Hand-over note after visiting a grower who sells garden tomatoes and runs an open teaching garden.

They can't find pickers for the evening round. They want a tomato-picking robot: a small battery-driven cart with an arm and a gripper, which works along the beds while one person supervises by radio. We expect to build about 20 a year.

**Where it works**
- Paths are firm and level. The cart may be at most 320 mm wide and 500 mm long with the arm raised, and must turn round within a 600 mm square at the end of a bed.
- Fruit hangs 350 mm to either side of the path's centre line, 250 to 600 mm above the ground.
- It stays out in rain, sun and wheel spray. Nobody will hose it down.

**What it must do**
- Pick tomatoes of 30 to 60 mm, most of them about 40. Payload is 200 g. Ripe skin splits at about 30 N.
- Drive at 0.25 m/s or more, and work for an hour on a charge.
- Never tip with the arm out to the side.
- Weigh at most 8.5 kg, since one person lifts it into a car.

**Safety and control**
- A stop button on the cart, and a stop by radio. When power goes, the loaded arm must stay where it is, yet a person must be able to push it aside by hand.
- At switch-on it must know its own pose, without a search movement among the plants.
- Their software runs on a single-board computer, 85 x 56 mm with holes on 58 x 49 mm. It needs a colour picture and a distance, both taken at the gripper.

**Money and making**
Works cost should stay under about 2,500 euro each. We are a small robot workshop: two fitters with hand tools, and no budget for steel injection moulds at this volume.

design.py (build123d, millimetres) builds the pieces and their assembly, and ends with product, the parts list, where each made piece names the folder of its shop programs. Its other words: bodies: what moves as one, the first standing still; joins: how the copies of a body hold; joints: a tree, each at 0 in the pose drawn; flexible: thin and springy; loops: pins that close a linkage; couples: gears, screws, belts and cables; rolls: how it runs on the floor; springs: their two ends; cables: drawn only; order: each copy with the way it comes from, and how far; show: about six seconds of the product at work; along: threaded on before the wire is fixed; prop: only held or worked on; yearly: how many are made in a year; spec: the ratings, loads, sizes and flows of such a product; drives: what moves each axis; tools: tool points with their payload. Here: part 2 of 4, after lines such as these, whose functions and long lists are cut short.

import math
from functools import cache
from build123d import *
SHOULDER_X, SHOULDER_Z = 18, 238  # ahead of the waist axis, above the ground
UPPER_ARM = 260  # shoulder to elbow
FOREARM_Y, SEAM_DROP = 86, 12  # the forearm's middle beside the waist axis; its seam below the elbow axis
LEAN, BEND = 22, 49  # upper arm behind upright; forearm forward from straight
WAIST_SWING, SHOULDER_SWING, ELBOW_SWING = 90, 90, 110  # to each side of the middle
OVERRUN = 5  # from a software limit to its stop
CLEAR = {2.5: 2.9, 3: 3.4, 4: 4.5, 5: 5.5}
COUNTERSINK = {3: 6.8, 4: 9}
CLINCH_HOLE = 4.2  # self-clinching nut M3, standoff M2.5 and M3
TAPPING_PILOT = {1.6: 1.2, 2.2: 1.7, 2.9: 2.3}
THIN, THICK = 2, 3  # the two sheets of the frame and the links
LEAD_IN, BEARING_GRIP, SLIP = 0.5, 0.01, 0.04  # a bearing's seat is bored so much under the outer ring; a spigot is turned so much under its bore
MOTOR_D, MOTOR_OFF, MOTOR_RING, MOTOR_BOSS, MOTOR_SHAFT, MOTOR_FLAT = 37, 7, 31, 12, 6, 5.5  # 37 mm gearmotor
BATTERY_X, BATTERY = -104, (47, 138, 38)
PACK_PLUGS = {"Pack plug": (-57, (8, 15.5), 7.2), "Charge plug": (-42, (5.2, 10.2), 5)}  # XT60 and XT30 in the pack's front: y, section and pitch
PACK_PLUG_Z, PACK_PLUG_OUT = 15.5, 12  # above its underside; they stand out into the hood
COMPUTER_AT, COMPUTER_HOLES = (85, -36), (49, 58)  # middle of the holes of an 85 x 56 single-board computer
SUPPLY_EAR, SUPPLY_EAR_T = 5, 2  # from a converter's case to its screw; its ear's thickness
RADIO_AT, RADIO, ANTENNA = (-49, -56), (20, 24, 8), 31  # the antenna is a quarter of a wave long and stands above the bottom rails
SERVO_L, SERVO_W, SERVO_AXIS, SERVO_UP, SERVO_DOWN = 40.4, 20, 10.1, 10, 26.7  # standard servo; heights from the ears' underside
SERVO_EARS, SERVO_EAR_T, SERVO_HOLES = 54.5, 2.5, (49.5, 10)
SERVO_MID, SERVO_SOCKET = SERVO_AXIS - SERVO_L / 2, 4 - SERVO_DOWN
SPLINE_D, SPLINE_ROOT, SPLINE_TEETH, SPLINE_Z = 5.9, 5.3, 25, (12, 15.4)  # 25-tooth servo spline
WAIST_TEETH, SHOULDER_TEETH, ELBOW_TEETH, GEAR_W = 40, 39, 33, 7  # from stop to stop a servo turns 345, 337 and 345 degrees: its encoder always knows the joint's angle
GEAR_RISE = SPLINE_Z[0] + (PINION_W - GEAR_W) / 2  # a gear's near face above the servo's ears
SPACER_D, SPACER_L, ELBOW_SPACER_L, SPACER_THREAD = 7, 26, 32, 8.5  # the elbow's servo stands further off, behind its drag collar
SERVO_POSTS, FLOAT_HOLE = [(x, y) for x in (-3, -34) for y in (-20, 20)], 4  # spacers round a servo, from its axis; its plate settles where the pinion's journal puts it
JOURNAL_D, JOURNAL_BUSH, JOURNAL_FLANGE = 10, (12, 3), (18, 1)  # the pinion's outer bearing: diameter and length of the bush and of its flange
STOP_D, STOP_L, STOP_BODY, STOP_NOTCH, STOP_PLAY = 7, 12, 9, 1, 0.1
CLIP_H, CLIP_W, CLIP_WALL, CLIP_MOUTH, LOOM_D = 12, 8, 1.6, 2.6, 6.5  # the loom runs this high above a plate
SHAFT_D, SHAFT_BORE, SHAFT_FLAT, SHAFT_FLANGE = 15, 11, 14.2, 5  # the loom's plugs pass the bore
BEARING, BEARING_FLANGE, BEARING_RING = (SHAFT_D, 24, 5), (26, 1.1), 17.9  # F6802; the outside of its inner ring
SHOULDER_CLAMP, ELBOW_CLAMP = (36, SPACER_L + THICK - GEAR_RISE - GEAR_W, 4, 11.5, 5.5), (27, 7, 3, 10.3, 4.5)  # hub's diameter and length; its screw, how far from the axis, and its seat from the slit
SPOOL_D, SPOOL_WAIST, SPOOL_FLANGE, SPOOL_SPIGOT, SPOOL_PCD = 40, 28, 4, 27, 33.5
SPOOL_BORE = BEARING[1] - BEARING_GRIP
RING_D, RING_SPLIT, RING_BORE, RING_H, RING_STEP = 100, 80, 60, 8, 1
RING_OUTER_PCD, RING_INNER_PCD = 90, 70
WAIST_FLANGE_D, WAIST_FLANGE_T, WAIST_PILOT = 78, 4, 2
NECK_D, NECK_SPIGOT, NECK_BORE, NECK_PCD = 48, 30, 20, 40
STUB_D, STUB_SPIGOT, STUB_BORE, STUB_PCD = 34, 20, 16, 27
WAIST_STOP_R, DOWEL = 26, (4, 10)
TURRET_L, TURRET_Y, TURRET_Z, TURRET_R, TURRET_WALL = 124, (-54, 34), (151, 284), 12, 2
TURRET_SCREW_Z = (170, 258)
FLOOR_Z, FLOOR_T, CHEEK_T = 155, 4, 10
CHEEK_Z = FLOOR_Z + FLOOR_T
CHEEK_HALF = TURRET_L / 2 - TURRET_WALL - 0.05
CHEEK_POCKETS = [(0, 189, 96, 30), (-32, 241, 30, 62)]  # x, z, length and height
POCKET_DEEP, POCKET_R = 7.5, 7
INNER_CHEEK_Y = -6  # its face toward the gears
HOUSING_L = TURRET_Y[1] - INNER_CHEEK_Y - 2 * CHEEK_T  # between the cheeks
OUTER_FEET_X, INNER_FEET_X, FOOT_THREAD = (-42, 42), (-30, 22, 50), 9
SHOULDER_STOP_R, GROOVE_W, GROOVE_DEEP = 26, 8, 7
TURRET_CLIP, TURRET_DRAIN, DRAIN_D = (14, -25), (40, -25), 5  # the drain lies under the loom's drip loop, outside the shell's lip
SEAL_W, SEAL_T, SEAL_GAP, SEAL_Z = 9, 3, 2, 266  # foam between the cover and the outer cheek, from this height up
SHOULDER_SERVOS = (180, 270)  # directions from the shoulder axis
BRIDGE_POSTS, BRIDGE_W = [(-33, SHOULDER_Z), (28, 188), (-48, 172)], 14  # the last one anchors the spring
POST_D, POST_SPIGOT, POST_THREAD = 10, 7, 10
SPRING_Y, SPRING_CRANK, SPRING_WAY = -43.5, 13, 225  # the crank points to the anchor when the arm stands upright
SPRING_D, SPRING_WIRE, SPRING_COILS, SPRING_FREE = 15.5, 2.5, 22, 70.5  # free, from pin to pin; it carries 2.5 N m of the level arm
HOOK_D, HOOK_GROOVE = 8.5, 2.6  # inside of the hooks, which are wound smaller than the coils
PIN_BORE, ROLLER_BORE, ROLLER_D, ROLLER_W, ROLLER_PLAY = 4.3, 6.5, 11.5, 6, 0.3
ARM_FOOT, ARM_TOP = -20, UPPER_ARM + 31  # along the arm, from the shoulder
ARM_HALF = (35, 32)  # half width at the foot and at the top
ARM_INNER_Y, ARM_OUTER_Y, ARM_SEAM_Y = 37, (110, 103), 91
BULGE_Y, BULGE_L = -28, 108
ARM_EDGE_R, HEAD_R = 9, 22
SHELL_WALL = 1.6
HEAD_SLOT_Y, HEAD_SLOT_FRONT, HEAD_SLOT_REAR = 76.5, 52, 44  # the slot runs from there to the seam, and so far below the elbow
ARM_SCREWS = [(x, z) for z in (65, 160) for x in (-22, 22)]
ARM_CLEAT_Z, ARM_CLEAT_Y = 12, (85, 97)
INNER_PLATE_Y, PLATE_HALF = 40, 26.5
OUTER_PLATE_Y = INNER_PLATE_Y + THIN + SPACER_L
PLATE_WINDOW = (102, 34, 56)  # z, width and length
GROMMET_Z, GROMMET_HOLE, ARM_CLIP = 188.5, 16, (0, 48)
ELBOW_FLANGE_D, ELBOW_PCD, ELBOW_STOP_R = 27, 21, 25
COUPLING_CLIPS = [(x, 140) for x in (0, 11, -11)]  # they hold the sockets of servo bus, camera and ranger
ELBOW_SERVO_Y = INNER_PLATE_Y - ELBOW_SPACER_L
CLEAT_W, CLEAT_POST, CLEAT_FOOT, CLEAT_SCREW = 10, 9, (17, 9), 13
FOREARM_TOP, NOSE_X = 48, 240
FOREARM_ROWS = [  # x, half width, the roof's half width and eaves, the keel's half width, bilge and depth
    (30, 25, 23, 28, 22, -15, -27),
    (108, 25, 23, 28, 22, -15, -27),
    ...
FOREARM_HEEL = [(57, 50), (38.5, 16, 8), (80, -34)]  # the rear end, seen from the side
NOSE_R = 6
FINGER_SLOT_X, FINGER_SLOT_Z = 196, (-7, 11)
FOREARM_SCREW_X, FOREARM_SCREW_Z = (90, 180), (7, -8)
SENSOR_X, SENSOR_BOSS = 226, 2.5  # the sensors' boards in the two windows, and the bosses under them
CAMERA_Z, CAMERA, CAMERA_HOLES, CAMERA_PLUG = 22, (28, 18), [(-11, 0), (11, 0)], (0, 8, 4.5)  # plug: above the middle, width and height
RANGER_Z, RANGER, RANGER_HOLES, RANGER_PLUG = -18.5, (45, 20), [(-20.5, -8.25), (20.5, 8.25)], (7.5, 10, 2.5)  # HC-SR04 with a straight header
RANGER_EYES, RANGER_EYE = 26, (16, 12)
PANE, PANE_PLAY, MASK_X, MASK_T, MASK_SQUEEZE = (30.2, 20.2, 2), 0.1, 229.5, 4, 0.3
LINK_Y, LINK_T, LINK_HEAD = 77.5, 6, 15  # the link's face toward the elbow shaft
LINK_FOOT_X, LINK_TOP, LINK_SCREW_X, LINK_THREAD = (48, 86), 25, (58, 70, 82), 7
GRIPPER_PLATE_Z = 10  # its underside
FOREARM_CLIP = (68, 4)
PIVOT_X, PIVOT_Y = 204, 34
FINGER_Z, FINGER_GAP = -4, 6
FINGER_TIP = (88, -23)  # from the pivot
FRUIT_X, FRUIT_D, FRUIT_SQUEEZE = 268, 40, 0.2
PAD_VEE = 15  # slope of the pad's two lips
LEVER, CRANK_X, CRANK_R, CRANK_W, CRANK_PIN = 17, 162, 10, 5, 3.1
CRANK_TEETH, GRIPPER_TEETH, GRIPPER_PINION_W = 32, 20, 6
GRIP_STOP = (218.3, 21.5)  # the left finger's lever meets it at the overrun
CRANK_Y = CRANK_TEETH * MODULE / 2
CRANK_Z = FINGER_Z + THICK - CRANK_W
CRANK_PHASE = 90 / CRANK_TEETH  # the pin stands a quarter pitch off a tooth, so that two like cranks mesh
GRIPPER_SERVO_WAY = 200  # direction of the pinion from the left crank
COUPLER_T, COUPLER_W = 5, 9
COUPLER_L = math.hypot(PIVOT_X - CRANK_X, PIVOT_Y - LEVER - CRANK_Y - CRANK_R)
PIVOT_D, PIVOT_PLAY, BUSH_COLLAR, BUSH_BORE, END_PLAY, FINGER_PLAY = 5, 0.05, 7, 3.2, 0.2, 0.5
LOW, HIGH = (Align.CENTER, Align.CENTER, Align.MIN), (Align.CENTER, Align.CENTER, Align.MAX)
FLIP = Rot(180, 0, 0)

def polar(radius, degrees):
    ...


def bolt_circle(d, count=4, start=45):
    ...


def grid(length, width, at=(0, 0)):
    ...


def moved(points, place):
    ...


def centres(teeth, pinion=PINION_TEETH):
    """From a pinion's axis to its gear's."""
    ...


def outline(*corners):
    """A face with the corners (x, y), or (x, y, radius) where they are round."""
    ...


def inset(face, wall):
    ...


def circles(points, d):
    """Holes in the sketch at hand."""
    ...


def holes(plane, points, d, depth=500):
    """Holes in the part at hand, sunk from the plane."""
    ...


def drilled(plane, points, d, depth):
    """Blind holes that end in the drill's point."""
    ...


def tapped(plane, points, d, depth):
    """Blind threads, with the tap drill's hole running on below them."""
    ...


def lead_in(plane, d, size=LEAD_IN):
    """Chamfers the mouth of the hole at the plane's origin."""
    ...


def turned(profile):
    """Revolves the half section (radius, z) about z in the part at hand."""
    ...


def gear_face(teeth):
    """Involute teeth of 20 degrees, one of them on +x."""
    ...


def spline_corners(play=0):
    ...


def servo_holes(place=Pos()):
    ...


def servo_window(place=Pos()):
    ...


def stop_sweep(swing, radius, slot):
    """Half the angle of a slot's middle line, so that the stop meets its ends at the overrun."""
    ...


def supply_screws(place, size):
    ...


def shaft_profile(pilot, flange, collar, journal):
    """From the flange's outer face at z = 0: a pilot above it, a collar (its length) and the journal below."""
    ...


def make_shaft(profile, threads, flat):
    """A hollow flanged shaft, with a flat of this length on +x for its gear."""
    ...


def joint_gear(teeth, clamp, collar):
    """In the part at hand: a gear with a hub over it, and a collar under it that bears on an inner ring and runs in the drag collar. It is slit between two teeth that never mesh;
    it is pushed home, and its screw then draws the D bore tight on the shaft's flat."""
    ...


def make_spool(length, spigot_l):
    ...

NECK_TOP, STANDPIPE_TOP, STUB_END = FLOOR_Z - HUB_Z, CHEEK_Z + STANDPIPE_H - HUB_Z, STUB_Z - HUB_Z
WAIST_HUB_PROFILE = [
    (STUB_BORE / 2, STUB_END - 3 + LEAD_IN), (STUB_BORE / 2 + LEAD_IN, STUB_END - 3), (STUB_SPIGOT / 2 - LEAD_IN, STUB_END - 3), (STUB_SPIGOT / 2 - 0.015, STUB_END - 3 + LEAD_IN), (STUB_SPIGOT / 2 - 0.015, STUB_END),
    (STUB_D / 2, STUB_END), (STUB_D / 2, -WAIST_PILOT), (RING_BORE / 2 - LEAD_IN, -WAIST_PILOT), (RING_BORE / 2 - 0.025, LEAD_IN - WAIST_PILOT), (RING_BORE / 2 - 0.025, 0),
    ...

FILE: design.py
(NECK_DOWEL, *NECK_SCREWS), HUB_THREAD = bolt_circle(NECK_PCD), 9
DOWEL_DEEP = DOWEL[1] - FLOOR_T + 2


def make_waist_hub():
    """The flange's underside, which lies on the slewing ring, is z = 0."""
    with BuildPart() as hub:
        turned(WAIST_HUB_PROFILE)
        holes(Plane.XY.offset(WAIST_FLANGE_T), bolt_circle(RING_INNER_PCD), CLEAR[4])
        tapped(Plane.XY.offset(NECK_TOP), NECK_SCREWS, 4, HUB_THREAD)
        drilled(Plane.XY.offset(NECK_TOP), [NECK_DOWEL], DOWEL[0] - BEARING_GRIP, DOWEL_DEEP)
        tapped(Plane.YX.offset(-STUB_END), bolt_circle(STUB_PCD), 3, HUB_THREAD - 2)
        holes(Plane.XY.offset(WAIST_FLANGE_T), [(-WAIST_STOP_R, 0)], 3, WAIST_FLANGE_T + WAIST_PILOT)
    return hub.part


def make_waist_gear():
    with BuildPart() as gear:
        with BuildSketch():
            add(gear_face(WAIST_TEETH))
            circles([(0, 0)], STUB_SPIGOT)
            circles(bolt_circle(STUB_PCD), CLEAR[3])
        extrude(amount=GEAR_W)
    return gear.part


# ================================================================ turret
OUTER_CHEEK_Y = TURRET_Y[1] - CHEEK_T / 2  # its middle
OUTER_FEET, INNER_FEET = [(x, OUTER_CHEEK_Y) for x in OUTER_FEET_X], [(x, INNER_CHEEK_Y + CHEEK_T / 2) for x in INNER_FEET_X]
SHOULDER_SERVO_PLACES = [Pos(SHOULDER_X, SHOULDER_Z) * Rot(0, 0, way) * Pos(centres(SHOULDER_TEETH), 0) * Rot(0, 0, -90) for way in SHOULDER_SERVOS]
CHEEK_UNDERSIDE = Plane((0, CHEEK_Z, CHEEK_T / 2), x_dir=(1, 0, 0), z_dir=(0, -1, 0))
CHEEK_EDGES = [Plane((side * CHEEK_HALF, z, CHEEK_T / 2), z_dir=(side, 0, 0)) for side in (-1, 1) for z in TURRET_SCREW_Z]
EDGE_THREAD = 7
HOUSING_SCREWS = moved(bolt_circle(SPOOL_PCD), Pos(SHOULDER_X, SHOULDER_Z))
SHOULDER_PINIONS = [moved([(0, 0)], place)[0] for place in SHOULDER_SERVO_PLACES]


def make_turret_floor():
    front = TURRET_Y[0] + TURRET_WALL + 0.5
    with BuildPart() as floor:
        with BuildSketch():
            add(outline((0.5 - CHEEK_HALF, front, TURRET_R), (CHEEK_HALF - 0.5, front, TURRET_R), (CHEEK_HALF - 0.5, TURRET_Y[1], 1), (0.5 - CHEEK_HALF, TURRET_Y[1], 1)))
            circles([(0, 0)], NECK_SPIGOT)
            circles(NECK_SCREWS + OUTER_FEET, CLEAR[4])
            circles([NECK_DOWEL], DOWEL[0] + 0.1)
            circles([TURRET_CLIP], CLEAR[3])
            circles([TURRET_DRAIN], DRAIN_D)
        extrude(amount=FLOOR_T)
        with Locations(*[Pos(x, y) * FLIP for x, y in INNER_FEET]):  # flush, where the floor lies on the hub
            CounterSinkHole(CLEAR[4] / 2, COUNTERSINK[4] / 2, counter_sink_angle=90)
    return floor.part


def crown(gap):
    """The corners of the turret's top, seen along y, so far inside the cover and down to the seal's ends."""
    half, top, r = TURRET_L / 2 - TURRET_WALL - gap, TURRET_Z[1] - TURRET_WALL - gap, TURRET_R - TURRET_WALL - gap
    return [(half, SEAL_Z), (half, top, r), (-half, top, r), (-half, SEAL_Z)]


def outer_cheek_outline(foot=CHEEK_Z):
    return outline((-CHEEK_HALF, foot), (CHEEK_HALF, foot), (CHEEK_HALF, SEAL_Z), *crown(SEAL_GAP), (-CHEEK_HALF, SEAL_Z))


def make_cheek_seal():
    """Foam tape on the outer cheek's top, at its free thickness."""
    with BuildPart() as seal:
        extrude(outline(*crown(SEAL_GAP - SEAL_T), *crown(SEAL_GAP)[::-1]), SEAL_W)
    return seal.part


def shoulder_groove():
    """Three points of the middle line of the groove in which the shoulder's stop runs."""
    sweep = stop_sweep(SHOULDER_SWING, SHOULDER_STOP_R, GROOVE_W)
    return moved([polar(SHOULDER_STOP_R, 90 + a) for a in (-sweep, 0, sweep)], Pos(SHOULDER_X, SHOULDER_Z))


def make_outer_cheek():
    """The turret's back wall: x as the turret's, y the height; the face toward the arm is z = 0."""
    with BuildPart() as cheek:
        extrude(outer_cheek_outline(), CHEEK_T)
        holes(Plane.XY.offset(CHEEK_T), [(SHOULDER_X, SHOULDER_Z)], SPOOL_SPIGOT)
        holes(Plane.XY.offset(CHEEK_T), HOUSING_SCREWS, 3)
        with BuildSketch():
            SlotArc(Edge.make_three_point_arc(*shoulder_groove()), GROOVE_W)
        extrude(amount=GROOVE_DEEP, mode=Mode.SUBTRACT)
        with BuildSketch(Plane.XY.offset(CHEEK_T)):
            for x, z, length, height in CHEEK_POCKETS:
                with Locations((x, z)):
                    RectangleRounded(length, height, POCKET_R)
        extrude(amount=-POCKET_DEEP, mode=Mode.SUBTRACT)
        tapped(CHEEK_UNDERSIDE, [(x, 0) for x in OUTER_FEET_X], 4, FOOT_THREAD)
        for edge in CHEEK_EDGES:
            tapped(edge, [(0, 0)], 3, EDGE_THREAD)
    return cheek.part


def inner_cheek_outline(foot=CHEEK_Z):
    with BuildSketch() as flat:
        add(outline((-56, foot), (-13, foot), (-13, CHEEK_Z + 26, 10), (13, CHEEK_Z + 26, 10), (13, foot), (58, foot), (58, SHOULDER_Z - 12, 6), (32, SHOULDER_Z + 22, 14),
                    (-28, SHOULDER_Z + 22, 8), (-41, SHOULDER_Z + 4, 8), (-41, 196, 12), (-56, 180, 8)))
        for place in SHOULDER_SERVO_PLACES:
            servo_window(place)
    return flat.face()


def make_inner_cheek():
    """Carries both shoulder servos and their bridge; the loom passes under its arch. The face toward the gears is z = CHEEK_T."""
    top = Plane.XY.offset(CHEEK_T)
    with BuildPart() as cheek:
        extrude(inner_cheek_outline(), CHEEK_T)
        holes(top, [(SHOULDER_X, SHOULDER_Z)], SPOOL_SPIGOT)
        holes(top, HOUSING_SCREWS, CLEAR[3])
        holes(top, BRIDGE_POSTS, POST_SPIGOT)
        for place in SHOULDER_SERVO_PLACES:
            holes(top, servo_holes(place), 3)
        tapped(CHEEK_UNDERSIDE, [(x, 0) for x in INNER_FEET_X], 4, FOOT_THREAD)
    return cheek.part


HOUSING_SPIGOT = CHEEK_T - BEARING_FLANGE[1]


def make_shoulder_housing():
    """Holds both shoulder bearings in one bore, and lines the cheeks up on its spigots.."""
    return make_spool(HOUSING_L, HOUSING_SPIGOT)


def make_pinion_bridge():
    """Bears the journals of both shoulder pinions, and leaves the servos' screws and the spring's crank free.."""
    *posts, anchor = BRIDGE_POSTS
    with BuildPart() as bridge:
        with BuildSketch():
            for post, pinion in zip(posts, SHOULDER_PINIONS):
                SlotArc(Edge.make_line(anchor, post), BRIDGE_W)
                SlotArc(Edge.make_line(post, pinion), JOURNAL_FLANGE[0] + 2)
            circles(SHOULDER_PINIONS, JOURNAL_BUSH[0])
            circles(BRIDGE_POSTS, POST_SPIGOT)
        extrude(amount=THICK)
    return bridge.part


POST_ENDS = (LEAD_IN - CHEEK_T, SPACER_L + THICK - LEAD_IN)
POST_PROFILE = [(0, POST_ENDS[0]), ((POST_SPIGOT - SLIP) / 2 - 0.3, POST_ENDS[0]), ((POST_SPIGOT - SLIP) / 2, POST_ENDS[0] + 0.3), ((POST_SPIGOT - SLIP) / 2, 0), (POST_D / 2, 0),
                (POST_D / 2, SPACER_L), ((POST_SPIGOT - SLIP) / 2, SPACER_L), ((POST_SPIGOT - SLIP) / 2, POST_ENDS[1] - 0.3), ((POST_SPIGOT - SLIP) / 2 - 0.3, POST_ENDS[1]), (0, POST_ENDS[1])]


def make_bridge_post():
    """Its spigots stand in reamed holes of cheek and bridge.."""
    with BuildPart() as post:
        turned(POST_PROFILE)
        for end in (Plane.XY.offset(POST_ENDS[1]), Plane.YX.offset(-POST_ENDS[0])):
            tapped(end, [(0, 0)], 4, POST_THREAD)
    return post.part


BRIDGE_Y = INNER_CHEEK_Y - SPACER_L - THICK  # its face toward the spring, flush with the shoulder gear's hub
CRANK_AT = Vector(SHOULDER_X, SHOULDER_Z) + Vector(*polar(SPRING_CRANK, SPRING_WAY + LEAN))
SPRING_SPAN, HOOK_REACH = (CRANK_AT - Vector(*BRIDGE_POSTS[-1])).length, (HOOK_D + SPRING_WIRE) / 2  # from a pin's axis to the wire behind it
PIN_JOURNAL = ROLLER_BORE - PIVOT_PLAY
PIN_FOOT, PIN_L = (BRIDGE_Y - SPRING_Y + side * (ROLLER_W + ROLLER_PLAY) / 2 for side in (-1, 1))
SPRING_PIN = [(PIN_BORE / 2, 0), (POST_D / 2, 0), (POST_D / 2, PIN_FOOT), (PIN_JOURNAL / 2, PIN_FOOT), (PIN_JOURNAL / 2, PIN_L - 0.2), (PIN_JOURNAL / 2 - 0.2, PIN_L), (PIN_BORE / 2, PIN_L)]


def make_spring_pin():
    """Clamped by a screw through it: one is the crank on the shoulder gear, one the anchor on the bridge.."""
    return make_round(SPRING_PIN)


def make_spring_roller():
    """A hook lies still in its round groove, and it turns on the pin.."""
    with BuildPart() as roller:
        add(make_ring(ROLLER_BORE, ROLLER_D, ROLLER_W))
        with BuildSketch(Plane.XZ) as groove:
            SlotCenterPoint((ROLLER_D / 2 + 1, ROLLER_W / 2), ((HOOK_D + HOOK_GROOVE) / 2, ROLLER_W / 2), HOOK_GROOVE)
        revolve(groove.sketch, Axis.Z, mode=Mode.SUBTRACT)
    return roller.part


def make_balance_spring():
    """A tension spring, hooked on the rollers of crank and anchor, that carries the arm's own weight.."""
    with BuildPart() as spring:
        add(make_ring(SPRING_D - 2 * SPRING_WIRE, SPRING_D, SPRING_SPAN + 2 * HOOK_REACH))
        holes(Plane.XZ.offset(SPRING_D), [(0, HOOK_REACH), (0, HOOK_REACH + SPRING_SPAN)], ROLLER_D)  # the hooks' eyes
    return spring.part


def make_turret_cover():
    """Open below and toward the arm."""
    with BuildPart() as cover:
        with Locations((0, *(sum(span) / 2 for span in (TURRET_Y, TURRET_Z)))):
            Box(TURRET_L, TURRET_Y[1] - TURRET_Y[0], TURRET_Z[1] - TURRET_Z[0])
        fillet([e for e in cover.edges() if e.center().Y < TURRET_Y[1] - 1 and e.center().Z > TURRET_Z[0] + 1], TURRET_R)
        offset(amount=-TURRET_WALL, openings=[cover.faces().sort_by(Axis.Y)[-1], cover.faces().sort_by(Axis.Z)[0]])
        with BuildSketch(Plane.XZ.offset(-TURRET_Y[1])):  # lead-in for the seal
            add(outline(*crown(SEAL_GAP - SEAL_T)))
        extrude(amount=SEAL_T - SEAL_GAP, taper=45, mode=Mode.SUBTRACT)
        holes(Plane.YZ.offset(TURRET_L), [(OUTER_CHEEK_Y, z) for z in TURRET_SCREW_Z], CLEAR[3])
    return cover.part


SHOULDER_SHAFT_PROFILE = shaft_profile(SPOOL_BORE - SLIP, SPOOL_D, INNER_PLATE_Y - SHAFT_FLANGE - TURRET_Y[1], TURRET_Y[1] - BRIDGE_Y)
SHOULDER_THREADS, SHOULDER_FLAT, CRANK_THREAD = bolt_circle(SPOOL_PCD, start=0), INNER_CHEEK_Y - BRIDGE_Y, 10
CRANK_SEAT = Plane.XY.offset(GEAR_W + SHOULDER_CLAMP[1])


def make_shoulder_shaft():
    return make_shaft(SHOULDER_SHAFT_PROFILE, SHOULDER_THREADS, SHOULDER_FLAT)


def make_shoulder_gear():
    with BuildPart() as gear:
        joint_gear(SHOULDER_TEETH, SHOULDER_CLAMP, GEAR_RISE)
        tapped(CRANK_SEAT, [(SPRING_CRANK, 0)], 4, CRANK_THREAD)
    return gear.part


# ================================================================ upper arm
ARM_TAPER = math.degrees(math.atan((ARM_HALF[0] - ARM_HALF[1]) / (ARM_TOP - ARM_FOOT)))
ELBOW_SERVO = Pos(0, UPPER_ARM - centres(ELBOW_TEETH)) * Rot(0, 0, 90)
COVER_SCREWS = ARM_SCREWS[2:]
COVER_SEAT = 3  # under the heads of the cover's screws


def arm_side(side, y, z):
    """The outer face of the upper arm's front (1) or rear (-1) wall at that place."""
    rise = math.tan(math.radians(ARM_TAPER))
    return Plane((side * (ARM_HALF[0] - (z - ARM_FOOT) * rise), y, z), x_dir=(0, 1, 0), z_dir=(side, 0, rise))


def arm_cleat_place(side):
    """A cleat's x points into the arm, its z away from the link plate."""
    wall = arm_side(side, OUTER_PLATE_Y + THIN, ARM_CLEAT_Z).offset(-SHELL_WALL)
    return Plane(wall.origin, x_dir=-wall.z_dir, z_dir=(0, 1, 0)).location


def arm_cleat_points(x):
    return [((p := (arm_cleat_place(side) * Pos(x, 0)).position).X, p.Z) for side in (-1, 1)]


@cache
def arm_form(wall=0):
    """The upper arm as a solid, a little longer at its foot; with a wall, the room inside it."""
    foot, top, under = ARM_FOOT - 1, ARM_TOP - wall, ARM_TOP - BULGE_L + wall
    with BuildPart() as form:
        with BuildSketch(Plane.YZ):
            add(outline((ARM_INNER_Y + wall, foot - 9), (ARM_OUTER_Y[0] - wall, foot - 9), (ARM_OUTER_Y[1] - wall, ARM_TOP + 10), (BULGE_Y + wall, ARM_TOP + 10), (BULGE_Y + wall, under), (ARM_INNER_Y + wall, under)))
        extrude(amount=2 * ARM_HALF[0], both=True)
        with BuildSketch(Plane.XZ):
            half = [arm_side(1, 0, z).origin.X - wall for z in (foot, top)]
            add(outline((-half[0], foot), (half[0], foot), (half[1], top), (-half[1], top)))
        extrude(amount=2 * ARM_OUTER_Y[0], both=True, mode=Mode.INTERSECT)
        fillet(form.edges().sort_by_distance((0, BULGE_Y, under))[0], 15 - wall)
        fillet(form.edges().sort_by_distance((0, ARM_INNER_Y, under))[0], 12 + wall)
        fillet(form.edges().filter_by(Axis.Y).group_by(Axis.Z)[-1], HEAD_R - wall)
        rims = [e for e in form.edges() if e.center().Z > ARM_FOOT and (abs((e % 0.5).X) < 0.5 or e.center().Z > top - 15)]
        fillet([e for e in rims if abs((e % 0.5).Y) < 0.999 or e.center().Z < top - 30], ARM_EDGE_R - wall)
    return form.part


def arm_skin(keep):
    """The wall on one side of the seam, in the part at hand."""
    add(arm_form())
    add(arm_form(SHELL_WALL), mode=Mode.SUBTRACT)
    split(bisect_by=Plane.XY.offset(ARM_FOOT))
    split(bisect_by=Plane.ZX.offset(ARM_SEAM_Y), keep=keep)


def make_arm_shell():
    with BuildPart() as shell:
        arm_skin(Keep.BOTTOM)
        with BuildSketch(Plane.XZ.offset(-INNER_PLATE_Y)):  # pads under the link plate
            with Locations(*ARM_SCREWS):
                Circle(SPACER_D / 2)
        extrude(amount=INNER_PLATE_Y - ARM_INNER_Y - 1)
        holes(Plane.XZ.offset(-ARM_INNER_Y), ARM_SCREWS, CLEAR[3], 10)
        with BuildSketch(Plane.XZ.offset(-ARM_INNER_Y)):  # way for the shoulder's flange and stop
            Circle(SPOOL_D / 2 + 2)
            Rectangle(SPOOL_D - 8, -2 * ARM_FOOT, align=(Align.CENTER, Align.MAX))
            SlotCenterPoint((0, SHOULDER_STOP_R / 2), (0, SHOULDER_STOP_R), STOP_D + 2)
        extrude(amount=-SHELL_WALL - 1, mode=Mode.SUBTRACT)
        with BuildSketch(Plane.XZ.offset(-HEAD_SLOT_Y)):  # slot for the forearm's link
            add(outline((-50, UPPER_ARM - HEAD_SLOT_REAR), (0, UPPER_ARM - HEAD_SLOT_REAR), (0, UPPER_ARM - HEAD_SLOT_FRONT), (50, UPPER_ARM - HEAD_SLOT_FRONT), (50, ARM_TOP + 5), (-50, ARM_TOP + 5)))
        extrude(amount=-20, mode=Mode.SUBTRACT)
        for side in (-1, 1):
            holes(arm_side(side, ARM_CLEAT_Y[0], ARM_CLEAT_Z), [(0, 0)], CLEAR[3], 4)
    return shell.part


def make_arm_cover():
    seat = Plane.XZ.offset(-OUTER_PLATE_Y - THIN)
    with BuildPart() as bosses:
        with BuildSketch(seat):
            with Locations(*COVER_SCREWS):
                Circle(4.5)
        extrude(amount=-50)
        add(arm_form(SHELL_WALL / 2), mode=Mode.INTERSECT)
    with BuildPart() as cover:
        arm_skin(Keep.TOP)
        add(bosses.part)
        for side in (-1, 1):  # lips that locate it in the shell
            for z in (45, 110, 190):
                wall = arm_side(side, ARM_SEAM_Y, z).offset(-SHELL_WALL)
                with BuildSketch(Plane(wall.origin, x_dir=wall.x_dir, z_dir=wall.y_dir)):
                    add(outline((-3.5, 0.7), (-2.5, 0.2), (0.5, 0.2), (0.5, -0.5), (4, -0.5), (2.5, 1.5), (-3.5, 1.5)))
                extrude(amount=12, both=True)
            holes(arm_side(side, ARM_CLEAT_Y[1], ARM_CLEAT_Z), [(0, 0)], CLEAR[3], 4)
        holes(seat, COVER_SCREWS, CLEAR[3])
        holes(seat.offset(-COVER_SEAT), COVER_SCREWS, 6.4)
    return cover.part


def make_link_plate():
    """Both plates of the upper arm are alike. The shoulder is the origin, y runs to the elbow."""
    end = 90 - ELBOW_SWING - OVERRUN  # direction of the elbow's stop where it meets the notch in the plate's shoulder
    stop = Vector(0, UPPER_ARM) + Vector(*polar(10, end)) + Vector(*polar(STOP_D / 2 - STOP_NOTCH, end - 90))
    notch = Vector(0, UPPER_ARM) + Vector(*polar(ELBOW_STOP_R, end)) + Vector(*polar(2 * STOP_PLAY, end + 90))
    right = [(SPOOL_D / 2 - 6, -6), (PLATE_HALF, 2, 4), (PLATE_HALF, stop.Y + (PLATE_HALF - stop.X) * math.tan(math.radians(end)), 1.5), (stop.X, stop.Y)]
    with BuildPart() as plate:
        with BuildSketch():
            add(outline(*right, *[(-x, y, *r) for x, y, *r in right[::-1]]))
            with Locations((0, 0), (0, UPPER_ARM)):
                Circle(SPOOL_D / 2 + 0.5)
            with Locations((0, PLATE_WINDOW[0])):
                RectangleRounded(*PLATE_WINDOW[1:], 6, mode=Mode.SUBTRACT)
            circles([(0, 0), (0, UPPER_ARM)], SPOOL_SPIGOT)
            circles(moved([(0, 0)], ELBOW_SERVO), JOURNAL_BUSH[0])
            circles([(0, GROMMET_Z)], GROMMET_HOLE)
            circles([(0, SHOULDER_STOP_R)], STOP_D + STOP_PLAY)
            circles([(-notch.X, notch.Y), (notch.X, notch.Y)], STOP_D + 4 * STOP_PLAY)
            circles(bolt_circle(SPOOL_PCD) + moved(bolt_circle(SPOOL_PCD), Pos(0, UPPER_ARM)), CLEAR[3])
            circles(ARM_SCREWS + [ARM_CLIP] + COUPLING_CLIPS + moved(SERVO_POSTS, ELBOW_SERVO) + arm_cleat_points(CLEAT_SCREW), CLEAR[3])
        extrude(amount=THIN)
    return plate.part


def make_joint_spool():
    """Spaces the link plates: at the shoulder it takes the shaft's pilot, at the elbow two bearings."""
    return make_spool(SPACER_L, THIN)


ELBOW_GEAR_Y = ELBOW_SERVO_Y + GEAR_RISE + GEAR_W  # its face toward the bearings
ELBOW_COLLAR = INNER_PLATE_Y - BEARING_FLANGE[1] - ELBOW_GEAR_Y
ELBOW_COLLAR_Y, ELBOW_FLAT = OUTER_PLATE_Y + THIN + BEARING_FLANGE[1], ELBOW_COLLAR + GEAR_W + ELBOW_CLAMP[1]
ELBOW_SHAFT_PROFILE = shaft_profile(SHAFT_D - 0.2, ELBOW_FLANGE_D, LINK_Y - SHAFT_FLANGE - ELBOW_COLLAR_Y, ELBOW_COLLAR_Y - ELBOW_GEAR_Y - ELBOW_COLLAR + ELBOW_FLAT)


def make_elbow_shaft():
    return make_shaft(ELBOW_SHAFT_PROFILE, bolt_circle(ELBOW_PCD), ELBOW_FLAT)


def make_elbow_gear():
    with BuildPart() as gear:
        joint_gear(ELBOW_TEETH, ELBOW_CLAMP, ELBOW_COLLAR)
    return gear.part


def make_cleat(heights, ledge):
    """Stands on a plate (z = 0) against a shell's wall (x = 0), hooks over the plate's edge and takes a screw from each half of the shell."""
    toe, sole = CLEAT_FOOT
    with BuildPart() as cleat:
        with BuildSketch(Plane.XZ):
            add(outline((0, -THIN), (ledge, -THIN), (ledge, 0), (toe, 0), (toe, sole, 2), (CLEAT_POST, sole, 2), (CLEAT_POST, max(heights) + 3.5, 2), (0, max(heights) + 3.5, 1.5)))
        extrude(amount=CLEAT_W / 2, both=True)
        holes(Plane.ZY, [(z, 0) for z in heights], TAPPING_PILOT[2.9], CLEAT_POST)
        holes(Plane.XY.offset(sole), [(CLEAT_SCREW, 0)], TAPPING_PILOT[2.9])
    return cleat.part


def make_arm_cleat():
    return make_cleat([y - OUTER_PLATE_Y - THIN for y in ARM_CLEAT_Y], 6.2)


# ================================================================ forearm
def forearm_row(x):
    """The sizes of the section at x: straight between the rows, with each crease eased over 10 mm."""
    def between(x):
        a, b = next(((a, b) for a, b in zip(FOREARM_ROWS, FOREARM_ROWS[1:]) if x <= b[0]), FOREARM_ROWS[-2:])
        return [u + (v - u) * (x - a[0]) / (b[0] - a[0]) for u, v in zip(a[1:], b[1:])]
    return [sum(sizes) / 11 for sizes in zip(*(between(x + k) for k in range(-5, 6)))]


@cache
def forearm_form(wall=0):
    """The forearm as a solid; with a wall, the room inside it."""
    sections = []
    for x in range(FOREARM_ROWS[0][0], FOREARM_ROWS[-1][0] + 1, 6):
        half, roof, eaves, keel, bilge, depth = forearm_row(x)
        right = [(keel, depth, 8), (half, bilge, 8), (half, eaves, 12), (roof, FOREARM_TOP, 9)]
        sections.append(Plane.YZ.offset(x) * inset(outline(*right, *[(-y, z, r) for y, z, r in right[::-1]]), wall))
    with BuildPart() as form:
        loft(sections)
        with BuildSketch(Plane.XZ):
            add(outline(*[(x + 1.2 * wall, z, *r) for x, z, *r in FOREARM_HEEL], (NOSE_X - wall, FOREARM_HEEL[-1][1]), (NOSE_X - wall, FOREARM_HEEL[0][1])))
        extrude(amount=60, both=True, mode=Mode.INTERSECT)
        fillet(form.faces().sort_by(Axis.X)[-1].edges(), NOSE_R - wall)
    return form.part


def forearm_side(side, x, z):
    return Plane((x, side * forearm_row(x)[0], z), x_dir=(1, 0, 0), z_dir=(0, side, 0))


def forearm_cleat_places():
    return [Plane(forearm_side(side, x, GRIPPER_PLATE_Z).offset(-SHELL_WALL).origin, x_dir=(0, -side, 0), z_dir=(0, 0, -1)).location for x in FOREARM_SCREW_X for side in (-1, 1)]


def sensor_floor(z):
    return Plane((SENSOR_X, 0, z), x_dir=(0, 1, 0), z_dir=(1, 0, 0))


def make_forearm_half(keep, sensor_z, sensor, sensor_holes, screw, plug):
    """One half of the shell, with the well in its nose in which a sensor is screwed on two bosses."""
    floor = sensor_floor(sensor_z)
    with BuildPart() as well:
        with BuildSketch(floor.offset(-2 * SENSOR_BOSS)):
            Rectangle(sensor[0] + 4, sensor[1] + 4)
        extrude(amount=NOSE_X - SENSOR_X + 2 * SENSOR_BOSS)
        add(forearm_form(SHELL_WALL / 2), mode=Mode.INTERSECT)
    with BuildPart() as half:
        add(forearm_form())
        add(forearm_form(SHELL_WALL), mode=Mode.SUBTRACT)
        split(bisect_by=Plane.XY, keep=keep)
        add(well.part)
        with BuildSketch(floor.offset(-SENSOR_BOSS)):
            RectangleRounded(sensor[0] + 1, sensor[1] + 1, 1)
        extrude(amount=20, mode=Mode.SUBTRACT)
        with Locations(floor), Locations(*sensor_holes):
            Cylinder(screw + 1.1, SENSOR_BOSS, align=HIGH)
        holes(floor, sensor_holes, TAPPING_PILOT[screw], 6)
        with Locations(floor), Locations((0, plug[0])):
            Box(plug[1] + 2, plug[2] + 2, 6, align=HIGH, mode=Mode.SUBTRACT)
        with BuildSketch(Plane.XZ):  # slot for the fingers
            add(outline((FINGER_SLOT_X, FINGER_SLOT_Z[0], 1), (NOSE_X + 5, FINGER_SLOT_Z[0]), (NOSE_X + 5, FINGER_SLOT_Z[1]), (FINGER_SLOT_X, FINGER_SLOT_Z[1], 1)))
        extrude(amount=60, both=True, mode=Mode.SUBTRACT)
        if keep == Keep.TOP:
            with Locations((FOREARM_HEEL[1][0], -1, 0)):  # way for the link and the loom
                Box(40, 17, SEAM_DROP + LINK_TOP + 1, align=LOW, mode=Mode.SUBTRACT)
            with BuildSketch(floor.offset(NOSE_X - SENSOR_X)):  # rebate for the pane
                RectangleRounded(PANE[0] + 2 * PANE_PLAY, PANE[1] + 2 * PANE_PLAY, 1.5 + PANE_PLAY)
            extrude(amount=PANE[2], both=True, mode=Mode.SUBTRACT)
        holes(Plane.XZ.offset(60), [(x, FOREARM_SCREW_Z[keep == Keep.BOTTOM]) for x in FOREARM_SCREW_X], CLEAR[3])
    return half.part


def make_forearm_top():
    return make_forearm_half(Keep.TOP, CAMERA_Z, CAMERA, CAMERA_HOLES, 2.2, CAMERA_PLUG)


def make_forearm_bottom():
    return make_forearm_half(Keep.BOTTOM, RANGER_Z, RANGER, RANGER_HOLES, 1.6, RANGER_PLUG)


def make_camera_pane():
    """Bonded into the nose with a clear sealant."""
    with BuildPart() as pane:
        with BuildSketch():
            RectangleRounded(*PANE[:2], 1.5)
        extrude(amount=PANE[2])
    return pane.part

def make_ranger_mask():
    """Closed-cell foam round the ranger's eyes, which keeps the rain off its board."""
    with BuildPart() as mask:
        with BuildSketch():
            RectangleRounded(*(size + 1 + 2 * MASK_SQUEEZE for size in RANGER), 1)
            circles([(side * RANGER_EYES / 2, 0) for side in (-1, 1)], RANGER_EYE[0] - 2 * MASK_SQUEEZE)
        extrude(amount=MASK_T)
    return mask.part


def make_forearm_cleat():
    return make_cleat([GRIPPER_PLATE_Z - z for z in FOREARM_SCREW_Z], 3.2)


LINK_SOLE = GRIPPER_PLATE_Z + THICK - SEAM_DROP  # from the elbow axis
LINK_UNDERSIDE = Plane((0, LINK_SOLE, LINK_T / 2), x_dir=(1, 0, 0), z_dir=(0, -1, 0))
LINK_FOOT_SCREWS = [(x, LINK_Y + LINK_T / 2 - FOREARM_Y) for x in LINK_SCREW_X]


def forearm_link_outline():
    rear, front = LINK_FOOT_X
    return outline((-LINK_HEAD, -LINK_HEAD, LINK_HEAD - 1), (10, -LINK_HEAD, 20), (rear - 4, LINK_SOLE, 12), (front, LINK_SOLE), (front, LINK_TOP - 12, 4), (rear + 12, LINK_TOP, 20), (rear - 4, LINK_TOP, 20),
                   (8, LINK_HEAD, 20), (-LINK_HEAD, LINK_HEAD, LINK_HEAD - 1))


def make_forearm_link():
    """The elbow is the origin; the gripper plate is screwed to the edge at its far end."""
    with BuildPart() as link:
        with BuildSketch():
            add(forearm_link_outline())
            circles([(0, 0)], SHAFT_D)
            circles(bolt_circle(ELBOW_PCD), CLEAR[3])
            circles([(ELBOW_STOP_R, 0)], 3)
        extrude(amount=LINK_T)
        lead_in(Plane.YX, SHAFT_D)
        tapped(LINK_UNDERSIDE, [(x, 0) for x in LINK_SCREW_X], 3, LINK_THREAD)
    return link.part


def make_loom_bush():
    """Lines the link's hole beyond the shaft's pilot, where the loom turns toward the forearm.."""
    bore, r, length = SHAFT_BORE / 2, SHAFT_D / 2 - 0.1, LINK_T - THICK
    return make_round([(bore, 0, 1.2), (r, 0), (r, length), (bore, length, 0.5)])


# ================================================================ gripper
GRIPPER_SERVO = Pos(CRANK_X, CRANK_Y) * Pos(*polar(centres(CRANK_TEETH, GRIPPER_TEETH), GRIPPER_SERVO_WAY))
CRANK_AXES, FINGER_AXES = ([(x, side * y) for side in (1, -1)] for x, y in ((CRANK_X, CRANK_Y), (PIVOT_X, PIVOT_Y)))
FRUIT_AT = (FRUIT_X - PIVOT_X, -PIVOT_Y)  # from the left finger's pivot


def make_gripper_plate():
    rear, wide = (forearm_row(x)[0] - SHELL_WALL - 3.4 for x in FOREARM_SCREW_X)
    side = [(LINK_SCREW_X[0] - 4, rear, 3), (112, rear, 10), (122, rear + 2, 10), (150, rear + 4, 20), (172, wide, 4), (190, wide, 6), (PIVOT_X + 5.5, PIVOT_Y + 3, 4)]
    right = [(PIVOT_X + 5.5, PIVOT_Y - 8, 4), (CRANK_X + 24, PIVOT_Y - 8, 4)]
    left = [(GRIP_STOP[0] + 4, GRIP_STOP[1] + 4, 4), (GRIP_STOP[0] + 4, GRIP_STOP[1] - 4, 3), (CRANK_X + 24, GRIP_STOP[1] - 4, 4)]
    with BuildPart() as plate:
        with BuildSketch():
            add(outline(*side, *left, *[(x, -y, *r) for x, y, *r in (side + right)[::-1]]))
            servo_window(GRIPPER_SERVO)
            circles(servo_holes(GRIPPER_SERVO) + [GRIP_STOP], 3)
            circles(CRANK_AXES + FINGER_AXES, BUSH_BORE)
            circles(LINK_FOOT_SCREWS + [FOREARM_CLIP] + [moved([(CLEAT_SCREW, 0)], place)[0] for place in forearm_cleat_places()], CLEAR[3])
        extrude(amount=THICK)
    return plate.part


def make_crank():
    with BuildPart() as crank:
        with BuildSketch():
            add(gear_face(CRANK_TEETH))
            circles([(0, 0)], PIVOT_D)
            circles([polar(CRANK_R, CRANK_PHASE)], CRANK_PIN)
        extrude(amount=CRANK_W)
    return crank.part


def make_gripper_link():
    with BuildPart() as link:
        with BuildSketch():
            SlotCenterPoint((COUPLER_L / 2, 0), (0, 0), COUPLER_W)
            circles([(0, 0), (COUPLER_L, 0)], PIVOT_D)
        extrude(amount=COUPLER_T)
    return link.part


def claw_tip():
    """The claw's back and point, as far round as its inner edge."""
    x, y = FINGER_TIP
    return [(x - 28, 6.5, 62), (x + 1, y + 1, 1.5), (x - 3, y - 2, 1.5)]


def finger_outline():
    return outline((-6.5, 6.5, 6.4), *claw_tip(), (FINGER_TIP[0] - 22, -7.5, 36), (6.5, -6.5, 4), (4.6, -LEVER - 4.6, 4.4), (-4.6, -LEVER - 4.6, 4.4))


def make_finger_plate():
    """The pivot is the origin; the lever points toward the other finger."""
    with BuildPart() as plate:
        with BuildSketch():
            add(finger_outline())
            circles([(0, 0)], PIVOT_D)
            circles([(0, -LEVER)], BUSH_BORE)
        extrude(amount=THICK)
    return plate.part


def pad_groove():
    """The half section of the V groove about the fruit's centre, from the pad's middle."""
    half, root = FINGER_STACK / 2, (FRUIT_D / 2 - FRUIT_SQUEEZE) / math.cos(math.radians(PAD_VEE))
    lip = root - half * math.tan(math.radians(PAD_VEE))
    return [(0, -half), (lip, -half), (root, 0), (lip, half), (0, half)]


def make_finger_pad():
    """The finger's dark core. It stands out of the plates as a cup, as wide as the finger, whose V groove centres small and large fruit."""
    x = FINGER_TIP[0]
    cup = [(x - 12, -22), (x - 34, -19)]
    with BuildPart() as pad:
        with BuildSketch():
            add(outline((7, 6.5, 1), *claw_tip(), *cup, (x - 46, -7, 12), (7, -6.5, 1)))
        extrude(amount=FINGER_GAP)
        with BuildSketch(Plane.XY.offset(-THICK)):
            add(outline(*cup, (x - 40, -13), (x - 40, -5), (x - 22, -5), (x - 8, -18)))
            add(finger_outline(), mode=Mode.SUBTRACT)
        extrude(amount=FINGER_STACK)
        with Locations((*FRUIT_AT, FINGER_GAP / 2)):
            add(make_round(pad_groove()), mode=Mode.SUBTRACT)
    return pad.part


def bush_profile(journal, collar):
    """Journal from z = 0, collar above it."""
    bore, r = BUSH_BORE / 2, (PIVOT_D - PIVOT_PLAY) / 2
    top = [(r, journal), (BUSH_COLLAR / 2, journal), (BUSH_COLLAR / 2, journal + collar), (bore, journal + collar)] if collar else [(r, journal), (bore, journal)]
    return [(bore, 0), (r - 0.3, 0), (r, 0.3), *top]


FINGER_STACK = 2 * THICK + FINGER_GAP
FINGER_BUSH = bush_profile(FINGER_STACK + FINGER_PLAY, GRIPPER_PLATE_Z - FINGER_Z - FINGER_STACK - FINGER_PLAY / 2)
CRANK_BUSH = bush_profile(CRANK_W + END_PLAY, GRIPPER_PLATE_Z - CRANK_Z - CRANK_W - END_PLAY / 2)
LINK_SLEEVE = bush_profile(FINGER_GAP, 0)


def make_round(profile):
    with BuildPart() as piece:
        turned(profile)
    return piece.part


def make_finger_bush():
    return make_round(FINGER_BUSH)


def make_crank_bush():
    return make_round(CRANK_BUSH)


def make_link_sleeve():
    return make_round(LINK_SLEEVE)


# ================================================================ bought parts
SCREW_HEADS = {  # diameter, height and key
    "ISO7380": {2.5: (4.7, 1.4, 1.5), 3: (5.7, 1.65, 2), 4: (7.6, 2.2, 2.5), 5: (9.5, 2.75, 3)},
    "ISO4762": {3: (5.5, 3, 2.5), 4: (7, 4, 3)},
    "ISO10642": {3: (6.72, 1.86, 2), 4: (8.96, 2.48, 2.5)},
    "ISO4026": {4: (4, 0, 2)},
}
TAPPING_HEADS = {1.6: (3, 1.33), 2.2: (4.2, 1.8), 2.9: (5.5, 2.4)}
WASHERS, WIDE_WASHERS, THICK_WASHER = {3: (3.2, 7, 0.5), 4: (4.3, 9, 0.8), 5: (5.3, 10, 1)}, {3: (3.2, 9, 0.8), 4: (4.3, 12, 1)}, (3.2, 7, 2)  # bore, outside and thickness
PANEL_THREAD, STOP_THREAD, STOP_NECK, STOP_DEEP, STOP_TRAVEL = 12, 16, 9.5, 28, 4
SWITCH_PIVOT, SWITCH_TILT, SWITCH_TABS, FUSE_TABS, STOP_TABS = 7.8, 13, (9.5, 24), (3, 38), (6.6, 31)  # tabs: from the middle, and behind the seat
TAB, RECEPTACLE, BARREL_D, BARREL_L = (0.8, 6.3, 8), (3.4, 8.6, 7.5), 5, 9  # the 6.3 mm tab; a flag receptacle's sleeve, and its barrel from the tab's middle
COUPLING_D, COUPLING_NOSE, SOCKET_L, SOCKET_BOOT, LOOM_PLUG_L = 7.5, (5.2, 8), 16, 14, 18  # it passes a shaft's bore beside two cables
MOTOR_L, MOTOR_CAP_D, MOTOR_THREAD = 72.5, 34.8, 3  # a deeper screw jams the gears
COMPUTER, COMPUTER_T, COMPUTER_EDGE = (56, 85), 1.4, 3.5
SENSOR_T, PLUG, PLUG_DEEP, PLUG_OUT, PLUG_GRIP = 1.6, (9, 4.5), 5, 2, 0.04
SERVO_PORTS = [Plane((x, 0, SERVO_SOCKET), x_dir=(0, 1, 0), z_dir=(way, 0, 0)).location for x, way in ((SERVO_AXIS, 1), (SERVO_AXIS - SERVO_L, -1))]


def make_screw(standard, d, length):
    head, high, key = SCREW_HEADS[standard][d]
    r, rim = d / 2, head / 2
    crown = {
        "ISO7380": [(r, 0), (rim, 0), (rim, 0.2 * high), (0.82 * rim, 0.65 * high), (0.45 * rim, high), (0, high)],
        "ISO4762": [(r, 0), (rim, 0), (rim, 0.9 * high), (0.9 * rim, high), (0, high)],
        "ISO10642": [(r, -high), (rim, 0), (0, 0)],
        "ISO4026": [(r, 0), (0, 0)],
    }[standard]
    with BuildPart() as screw:
        turned([(0, -length), (0.78 * r, -length), (r, 0.24 * r - length), *crown])
        with BuildSketch(Plane.XY.offset(crown[-1][1])):
            RegularPolygon(key / 2, 6, major_radius=False)
        extrude(amount=-0.55 * key, mode=Mode.SUBTRACT)
    return screw.part


def make_tapping_screw(d, length):
    head, high = TAPPING_HEADS[d]
    with BuildPart() as screw:
        turned([(0, -length), (0.1 * d, -length), (d / 2, 0.8 * d - length), (d / 2, 0), (head / 2, 0), (head / 2, 0.58 * high), (0.33 * head, high), (0, high)])
        with Locations(Pos(0, 0, high), Pos(0, 0, high) * Rot(0, 0, 90)):
            Box(0.55 * head, 0.12 * head, high, mode=Mode.SUBTRACT)
    return screw.part


def make_ring(bore, outside, high):
    return make_round([(bore / 2, 0), (outside / 2, 0), (outside / 2, high), (bore / 2, high)])


def make_nut(d, across, high, collar=0):
    with BuildPart() as nut:
        with BuildSketch():
            RegularPolygon(across / 2, 6, major_radius=False)
        extrude(amount=high)
        if collar:
            Cylinder(0.47 * across, high + collar, align=LOW)
        Cylinder(d / 2, high + collar, align=LOW, mode=Mode.SUBTRACT)
    return nut.part


def make_clinch_nut():
    return make_round([(1.5, -0.9), (CLINCH_HOLE / 2, -0.9), (CLINCH_HOLE / 2, 0), (3.15, 0), (3.15, 1.5), (1.5, 1.5)])


def make_hammer_nut():
    """For slot 6; its shoulders lie on z = 0 and the slot runs along x."""
    with BuildPart() as nut:
        with BuildSketch(Plane.YZ):
            add(outline((-5, 0), (-5, -2.1), (-4, -3.1), (4, -3.1), (5, -2.1), (5, 0)))
        extrude(amount=2.9, both=True)
        extrude(outline((-2.9, -5, 2.6), (2.9, -5), (2.9, 5, 2.6), (-2.9, 5)), -3.1, mode=Mode.INTERSECT)
        extrude(outline((-2.9, -2.9, 2.6), (2.9, -2.9), (2.9, 2.9, 2.6), (-2.9, 2.9)), 1.3)
        Cylinder(2.5, 10, mode=Mode.SUBTRACT)
    return nut.part


def make_grommet():
    """Its groove runs from z = 0 to the link plate's thickness."""
    r = GROMMET_HOLE / 2
    return make_round([(r - 2, -2, 0.4), (r + 2.5, -2, 0.8), (r + 2.5, 0, 0.8), (r, 0), (r, THIN), (r + 2.5, THIN, 0.8), (r + 2.5, THIN + 2, 0.8), (r - 2, THIN + 2, 0.4)])


def make_flanged_race():
    """The outer ring of an F6802; the flange's seat is z = 0."""
    (_, outside, wide), (flange, thick), bore = BEARING, BEARING_FLANGE, BEARING_RING / 2 + 0.1
    return make_round([(bore, thick - wide), (outside / 2, thick - wide), (outside / 2, 0), (flange / 2, 0), (flange / 2, thick), (bore, thick)])


def make_journal_bush():
    """The flange's seat is z = 0. It comes 0.08 over the size of its seat."""
    outside, length, (flange, thick) = JOURNAL_BUSH[0] + 0.08, JOURNAL_BUSH[1], JOURNAL_FLANGE
    return make_round([(JOURNAL_D / 2, -length), (outside / 2 - 0.3, -length), (outside / 2, 0.3 - length), (outside / 2, 0), (flange / 2, 0), (flange / 2, thick), (JOURNAL_D / 2, thick)])


def make_dowel():
    r, length = DOWEL[0] / 2, DOWEL[1]
    return make_round([(0, 0), (r - 0.4, 0), (r, 0.4), (r, length - 0.4), (r - 0.4, length), (0, length)])


def make_slewing_race(bore, outside, pcd):
    with BuildPart() as race:
        add(make_ring(bore, outside, RING_H))
        holes(Plane.XY.offset(RING_H), bolt_circle(pcd), 4)
    return race.part


MOTOR_THREADS = [(x, y - MOTOR_OFF) for x, y in bolt_circle(MOTOR_RING, 6, 30)]


def make_wheel_motor():
    """The gearbox's face is z = 0 and the shaft the z axis; a cap closes the encoder."""
    with BuildPart() as motor:
        with Locations((0, -MOTOR_OFF, 0)):
            add(make_round([(0, 0), (0, -MOTOR_L), (MOTOR_CAP_D / 2, -MOTOR_L, 1.5), (MOTOR_CAP_D / 2, -57.3), (17, -57.3), (17, -26.5), (MOTOR_D / 2, -26.5), (MOTOR_D / 2, 0)]))
        Cylinder(MOTOR_BOSS / 2, 6, align=LOW)
        holes(Plane.XY.offset(6), [(0, 0)], MOTOR_SHAFT + 0.06, 12)
        holes(Plane.XY, MOTOR_THREADS, 3, MOTOR_THREAD)
    return motor.part


def make_wheel_motor_shaft():
    with BuildPart() as shaft:
        turned([(0, -5.9), (MOTOR_SHAFT / 2, -5.9), (MOTOR_SHAFT / 2, 20.5), (MOTOR_SHAFT / 2 - 0.5, 21), (0, 21)])
        with Locations((0, MOTOR_FLAT - MOTOR_SHAFT / 2, 9)):
            Box(MOTOR_SHAFT, MOTOR_SHAFT, 12, align=(Align.CENTER, Align.MIN, Align.MIN), mode=Mode.SUBTRACT)
    return shaft.part


def plug_face(size, tight=0):
    """A plug, keyed by two bevelled corners."""
    x, y = (size[0] + tight) / 2, (size[1] + tight) / 2
    return outline((-x, -y), (x, -y), (x, y - 1), (x - 1, y), (1 - x, y), (-x, y - 1))


def make_servo_case():
    """The ears' underside is z = 0; the bus runs through from the socket in one end to that in the other."""
    with BuildPart() as case:
        with BuildSketch(Plane.XY.offset(-SERVO_DOWN)):
            with Locations((SERVO_MID, 0)):
                RectangleRounded(SERVO_L, SERVO_W, 1.5)
        extrude(amount=SERVO_DOWN + SERVO_UP)
        with BuildSketch():
            with Locations((SERVO_MID, 0)):
                RectangleRounded(SERVO_EARS, SERVO_W - 1.5, 1)
            circles(servo_holes(), 4.4)
        extrude(amount=SERVO_EAR_T)
        Cylinder(6.5, SERVO_UP + 1.6, align=LOW)
        holes(Plane.XY.offset(SERVO_UP + 1.6), [(0, 0)], 7.1, 3.7)
        for port in SERVO_PORTS:
            extrude(port * plug_face(PLUG), -PLUG_DEEP, mode=Mode.SUBTRACT)
    return case.part


def make_servo_output():
    with BuildPart() as output:
        turned([(0, SERVO_UP - 2), (3.5, SERVO_UP - 2), (3.5, SPLINE_Z[0]), (0, SPLINE_Z[0])])
        extrude(Pos(0, 0, SPLINE_Z[0]) * outline(*spline_corners()), SPLINE_Z[1] - SPLINE_Z[0])
        holes(Plane.XY.offset(SPLINE_Z[1]), [(0, 0)], 3, 6)
    return output.part


def make_plug(size, out):
    with BuildPart() as plug:
        extrude(Pos(0, 0, -PLUG_DEEP) * plug_face(size, PLUG_GRIP), PLUG_DEEP + out)
    return plug.part


def nose_face(tight=0):
    """Where the loom's plug enters its socket; the flat is its key."""
    r = (COUPLING_NOSE[0] + tight) / 2
    with BuildSketch() as nose:
        Circle(r)
        split(bisect_by=Plane.YZ.offset(r - 0.6), keep=Keep.BOTTOM)
    return nose.face()


def make_loom_socket():
    """Its shoulder, z = 0, lies against its clip, and a rib of its boot behind it."""
    neck, rib, r = LOOM_D / 2 - 0.05, -CLIP_W - END_PLAY, COUPLING_D / 2
    with BuildPart() as socket:
        turned([(0, -SOCKET_BOOT), (2.2, -SOCKET_BOOT), (r, rib - 0.6), (r, rib), (neck, rib), (neck, 0), (r, 0), (r, SOCKET_L), (0, SOCKET_L)])
        extrude(Pos(0, 0, SOCKET_L) * nose_face(), -COUPLING_NOSE[1], mode=Mode.SUBTRACT)
    return socket.part


def make_loom_plug():
    r = COUPLING_D / 2
    with BuildPart() as plug:
        turned([(0, 0), (r, 0), (r, LOOM_PLUG_L - 6), (2.2, LOOM_PLUG_L), (0, LOOM_PLUG_L)])
        extrude(nose_face(PLUG_GRIP), -COUPLING_NOSE[1])
    return plug.part


def make_receptacle():
    """The tab's tip is the origin; the wire leaves along y."""
    thick, wide, deep = RECEPTACLE
    with BuildPart() as receptacle:
        with Locations((0, 0, -deep)):
            Box(thick, wide, deep + BARREL_D / 2, align=LOW)
        with BuildSketch(Plane.XZ.offset(wide / 2)):
            with Locations((0, BARREL_D / 2)):
                Circle(BARREL_D / 2)
        extrude(amount=-wide / 2 - BARREL_L)
        Box(TAB[0] - PLUG_GRIP, TAB[1], deep, align=HIGH, mode=Mode.SUBTRACT)
    return receptacle.part


def pack_port(y):
    return Plane((BATTERY[0] / 2, y, PACK_PLUG_Z), x_dir=(0, 1, 0), z_dir=(1, 0, 0)).location


def make_battery():
    with BuildPart() as pack:
        Box(*BATTERY, align=LOW)
        fillet(pack.edges(), 3)
        for y, size, _ in PACK_PLUGS.values():
            extrude(pack_port(y) * plug_face(size), -PLUG_DEEP, mode=Mode.SUBTRACT)
    return pack.part


def make_converter(size):
    """A potted case with two ears, and a terminal block each for input and output."""
    length, width, high = size
    with BuildPart() as converter:
        Box(length, width, high, align=LOW)
        with BuildSketch():
            RectangleRounded(length + 4 * SUPPLY_EAR - 2, 12, 3)
            circles(supply_screws(Pos(), size), CLEAR[3])
        extrude(amount=SUPPLY_EAR_T)
        with Locations((-length / 4, 0, high), (length / 4, 0, high)):
            Box(8, 11, 6, align=LOW)
    return converter.part


def make_computer():
    """The middle of its holes is the origin; USB sockets at +y, pin header at -x."""
    near = -COMPUTER_HOLES[1] / 2 - COMPUTER_EDGE
    with BuildPart() as computer:
        with BuildSketch():
            with Locations((0, near + COMPUTER[1] / 2)):
                RectangleRounded(*COMPUTER, 3)
            circles(grid(*COMPUTER_HOLES), 2.7)
        extrude(amount=COMPUTER_T)
        for x, y, size in ((-18, near + 76, (16, 21, 13.5)), (1, near + 78, (14, 17, 15)), (19, near + 78, (14, 17, 15)), (-COMPUTER_HOLES[0] / 2, 0, (5, 51, 8.5)), (-4, -3, (18, 18, 9))):
            with Locations((x, y, COMPUTER_T)):
                Box(*size, align=LOW)
    return computer.part


def make_radio_receiver():
    """A small case with its antenna upright in one corner."""
    length, width, high = RADIO
    with BuildPart() as receiver:
        Box(*RADIO, align=LOW)
        with Locations((length / 2 - 2, 2 - width / 2, 0)):
            Cylinder(1, high + ANTENNA, align=LOW)
    return receiver.part


def make_sensor(size, screws, screw_hole, eyes, eye, plug):
    """A board with its lens or transducers in front, and its chips and plug behind."""
    with BuildPart() as sensor:
        with BuildSketch():
            RectangleRounded(*size, 1)
            circles(screws, screw_hole)
        extrude(amount=SENSOR_T)
        with Locations(*[(x, 0, SENSOR_T) for x in eyes]):
            add(make_round([(0, 0), (eye[0] / 2, 0), (eye[0] / 2, eye[1]), (eye[0] / 2 - 1, eye[1]), (eye[0] / 2 - 1.5, eye[1] - 1), (0, eye[1] - 1)]))
        Box(size[0] - 14, size[1] - 6, 1.7, align=HIGH)
        with Locations((0, plug[0])):
            Box(*plug[1:], 6, align=HIGH)
    return sensor.part


def make_stop_body():
    return make_round([(0, -STOP_NECK), (STOP_THREAD / 2, -STOP_NECK), (STOP_THREAD / 2, 0), (10, 0), (10, 5, 1.2), (6.7, 5), (6.7, 0), (0, 0)])


def make_stop_head():
    return make_round([(0, 4.2), (6.55, 4.2), (6.55, 9.5), (15, 9.5, 1.5), (15, 18.5, 6), (0, 18.5)])


def tabs(apart, behind, size=TAB):
    """Two tabs on the part at hand."""
    with Locations((0, 0, -behind)), GridLocations(2 * apart, 0, 2, 1):
        Box(*size)


def make_stop_contacts():
    with BuildPart() as contacts:
        with BuildSketch(Plane.XY.offset(-STOP_NECK)):
            RectangleRounded(20, 20, 2)
        extrude(amount=-6)
        with Locations((0, 0, -STOP_DEEP)):
            Box(17.8, 17.3, STOP_DEEP - STOP_NECK, align=LOW)
        tabs(*STOP_TABS, (0.5, 2.8, 6))
    return contacts.part


def make_switch_case():
    """The case's top lies behind the panel, on z = 0."""
    with BuildPart() as case:
        Box(29, 17.5, SWITCH_TABS[1] - 4, align=HIGH)
        turned([(0, 0), (PANEL_THREAD / 2, 0), (PANEL_THREAD / 2, 11.2), (5.2, 12), (4.37, 12), (4.37, 3), (0, 3)])
        tabs(*SWITCH_TABS)
    return case.part


def make_switch_lever():
    with BuildPart() as lever:
        Sphere(4.32)
        turned([(0, 0), (2, 0), (2.6, 12.2, 2.2), (0, 12.2)])
    return lever.part


def make_fuse_holder():
    with BuildPart() as holder:
        turned([(0, 4 - FUSE_TABS[1]), (5.2, 4 - FUSE_TABS[1]), (5.2, -14), (PANEL_THREAD / 2, -14), (PANEL_THREAD / 2, 0), (8, 0), (8, 2), (6.5, 2), (6.5, 11, 1), (0, 11)])
        tabs(*FUSE_TABS)
    return holder.part
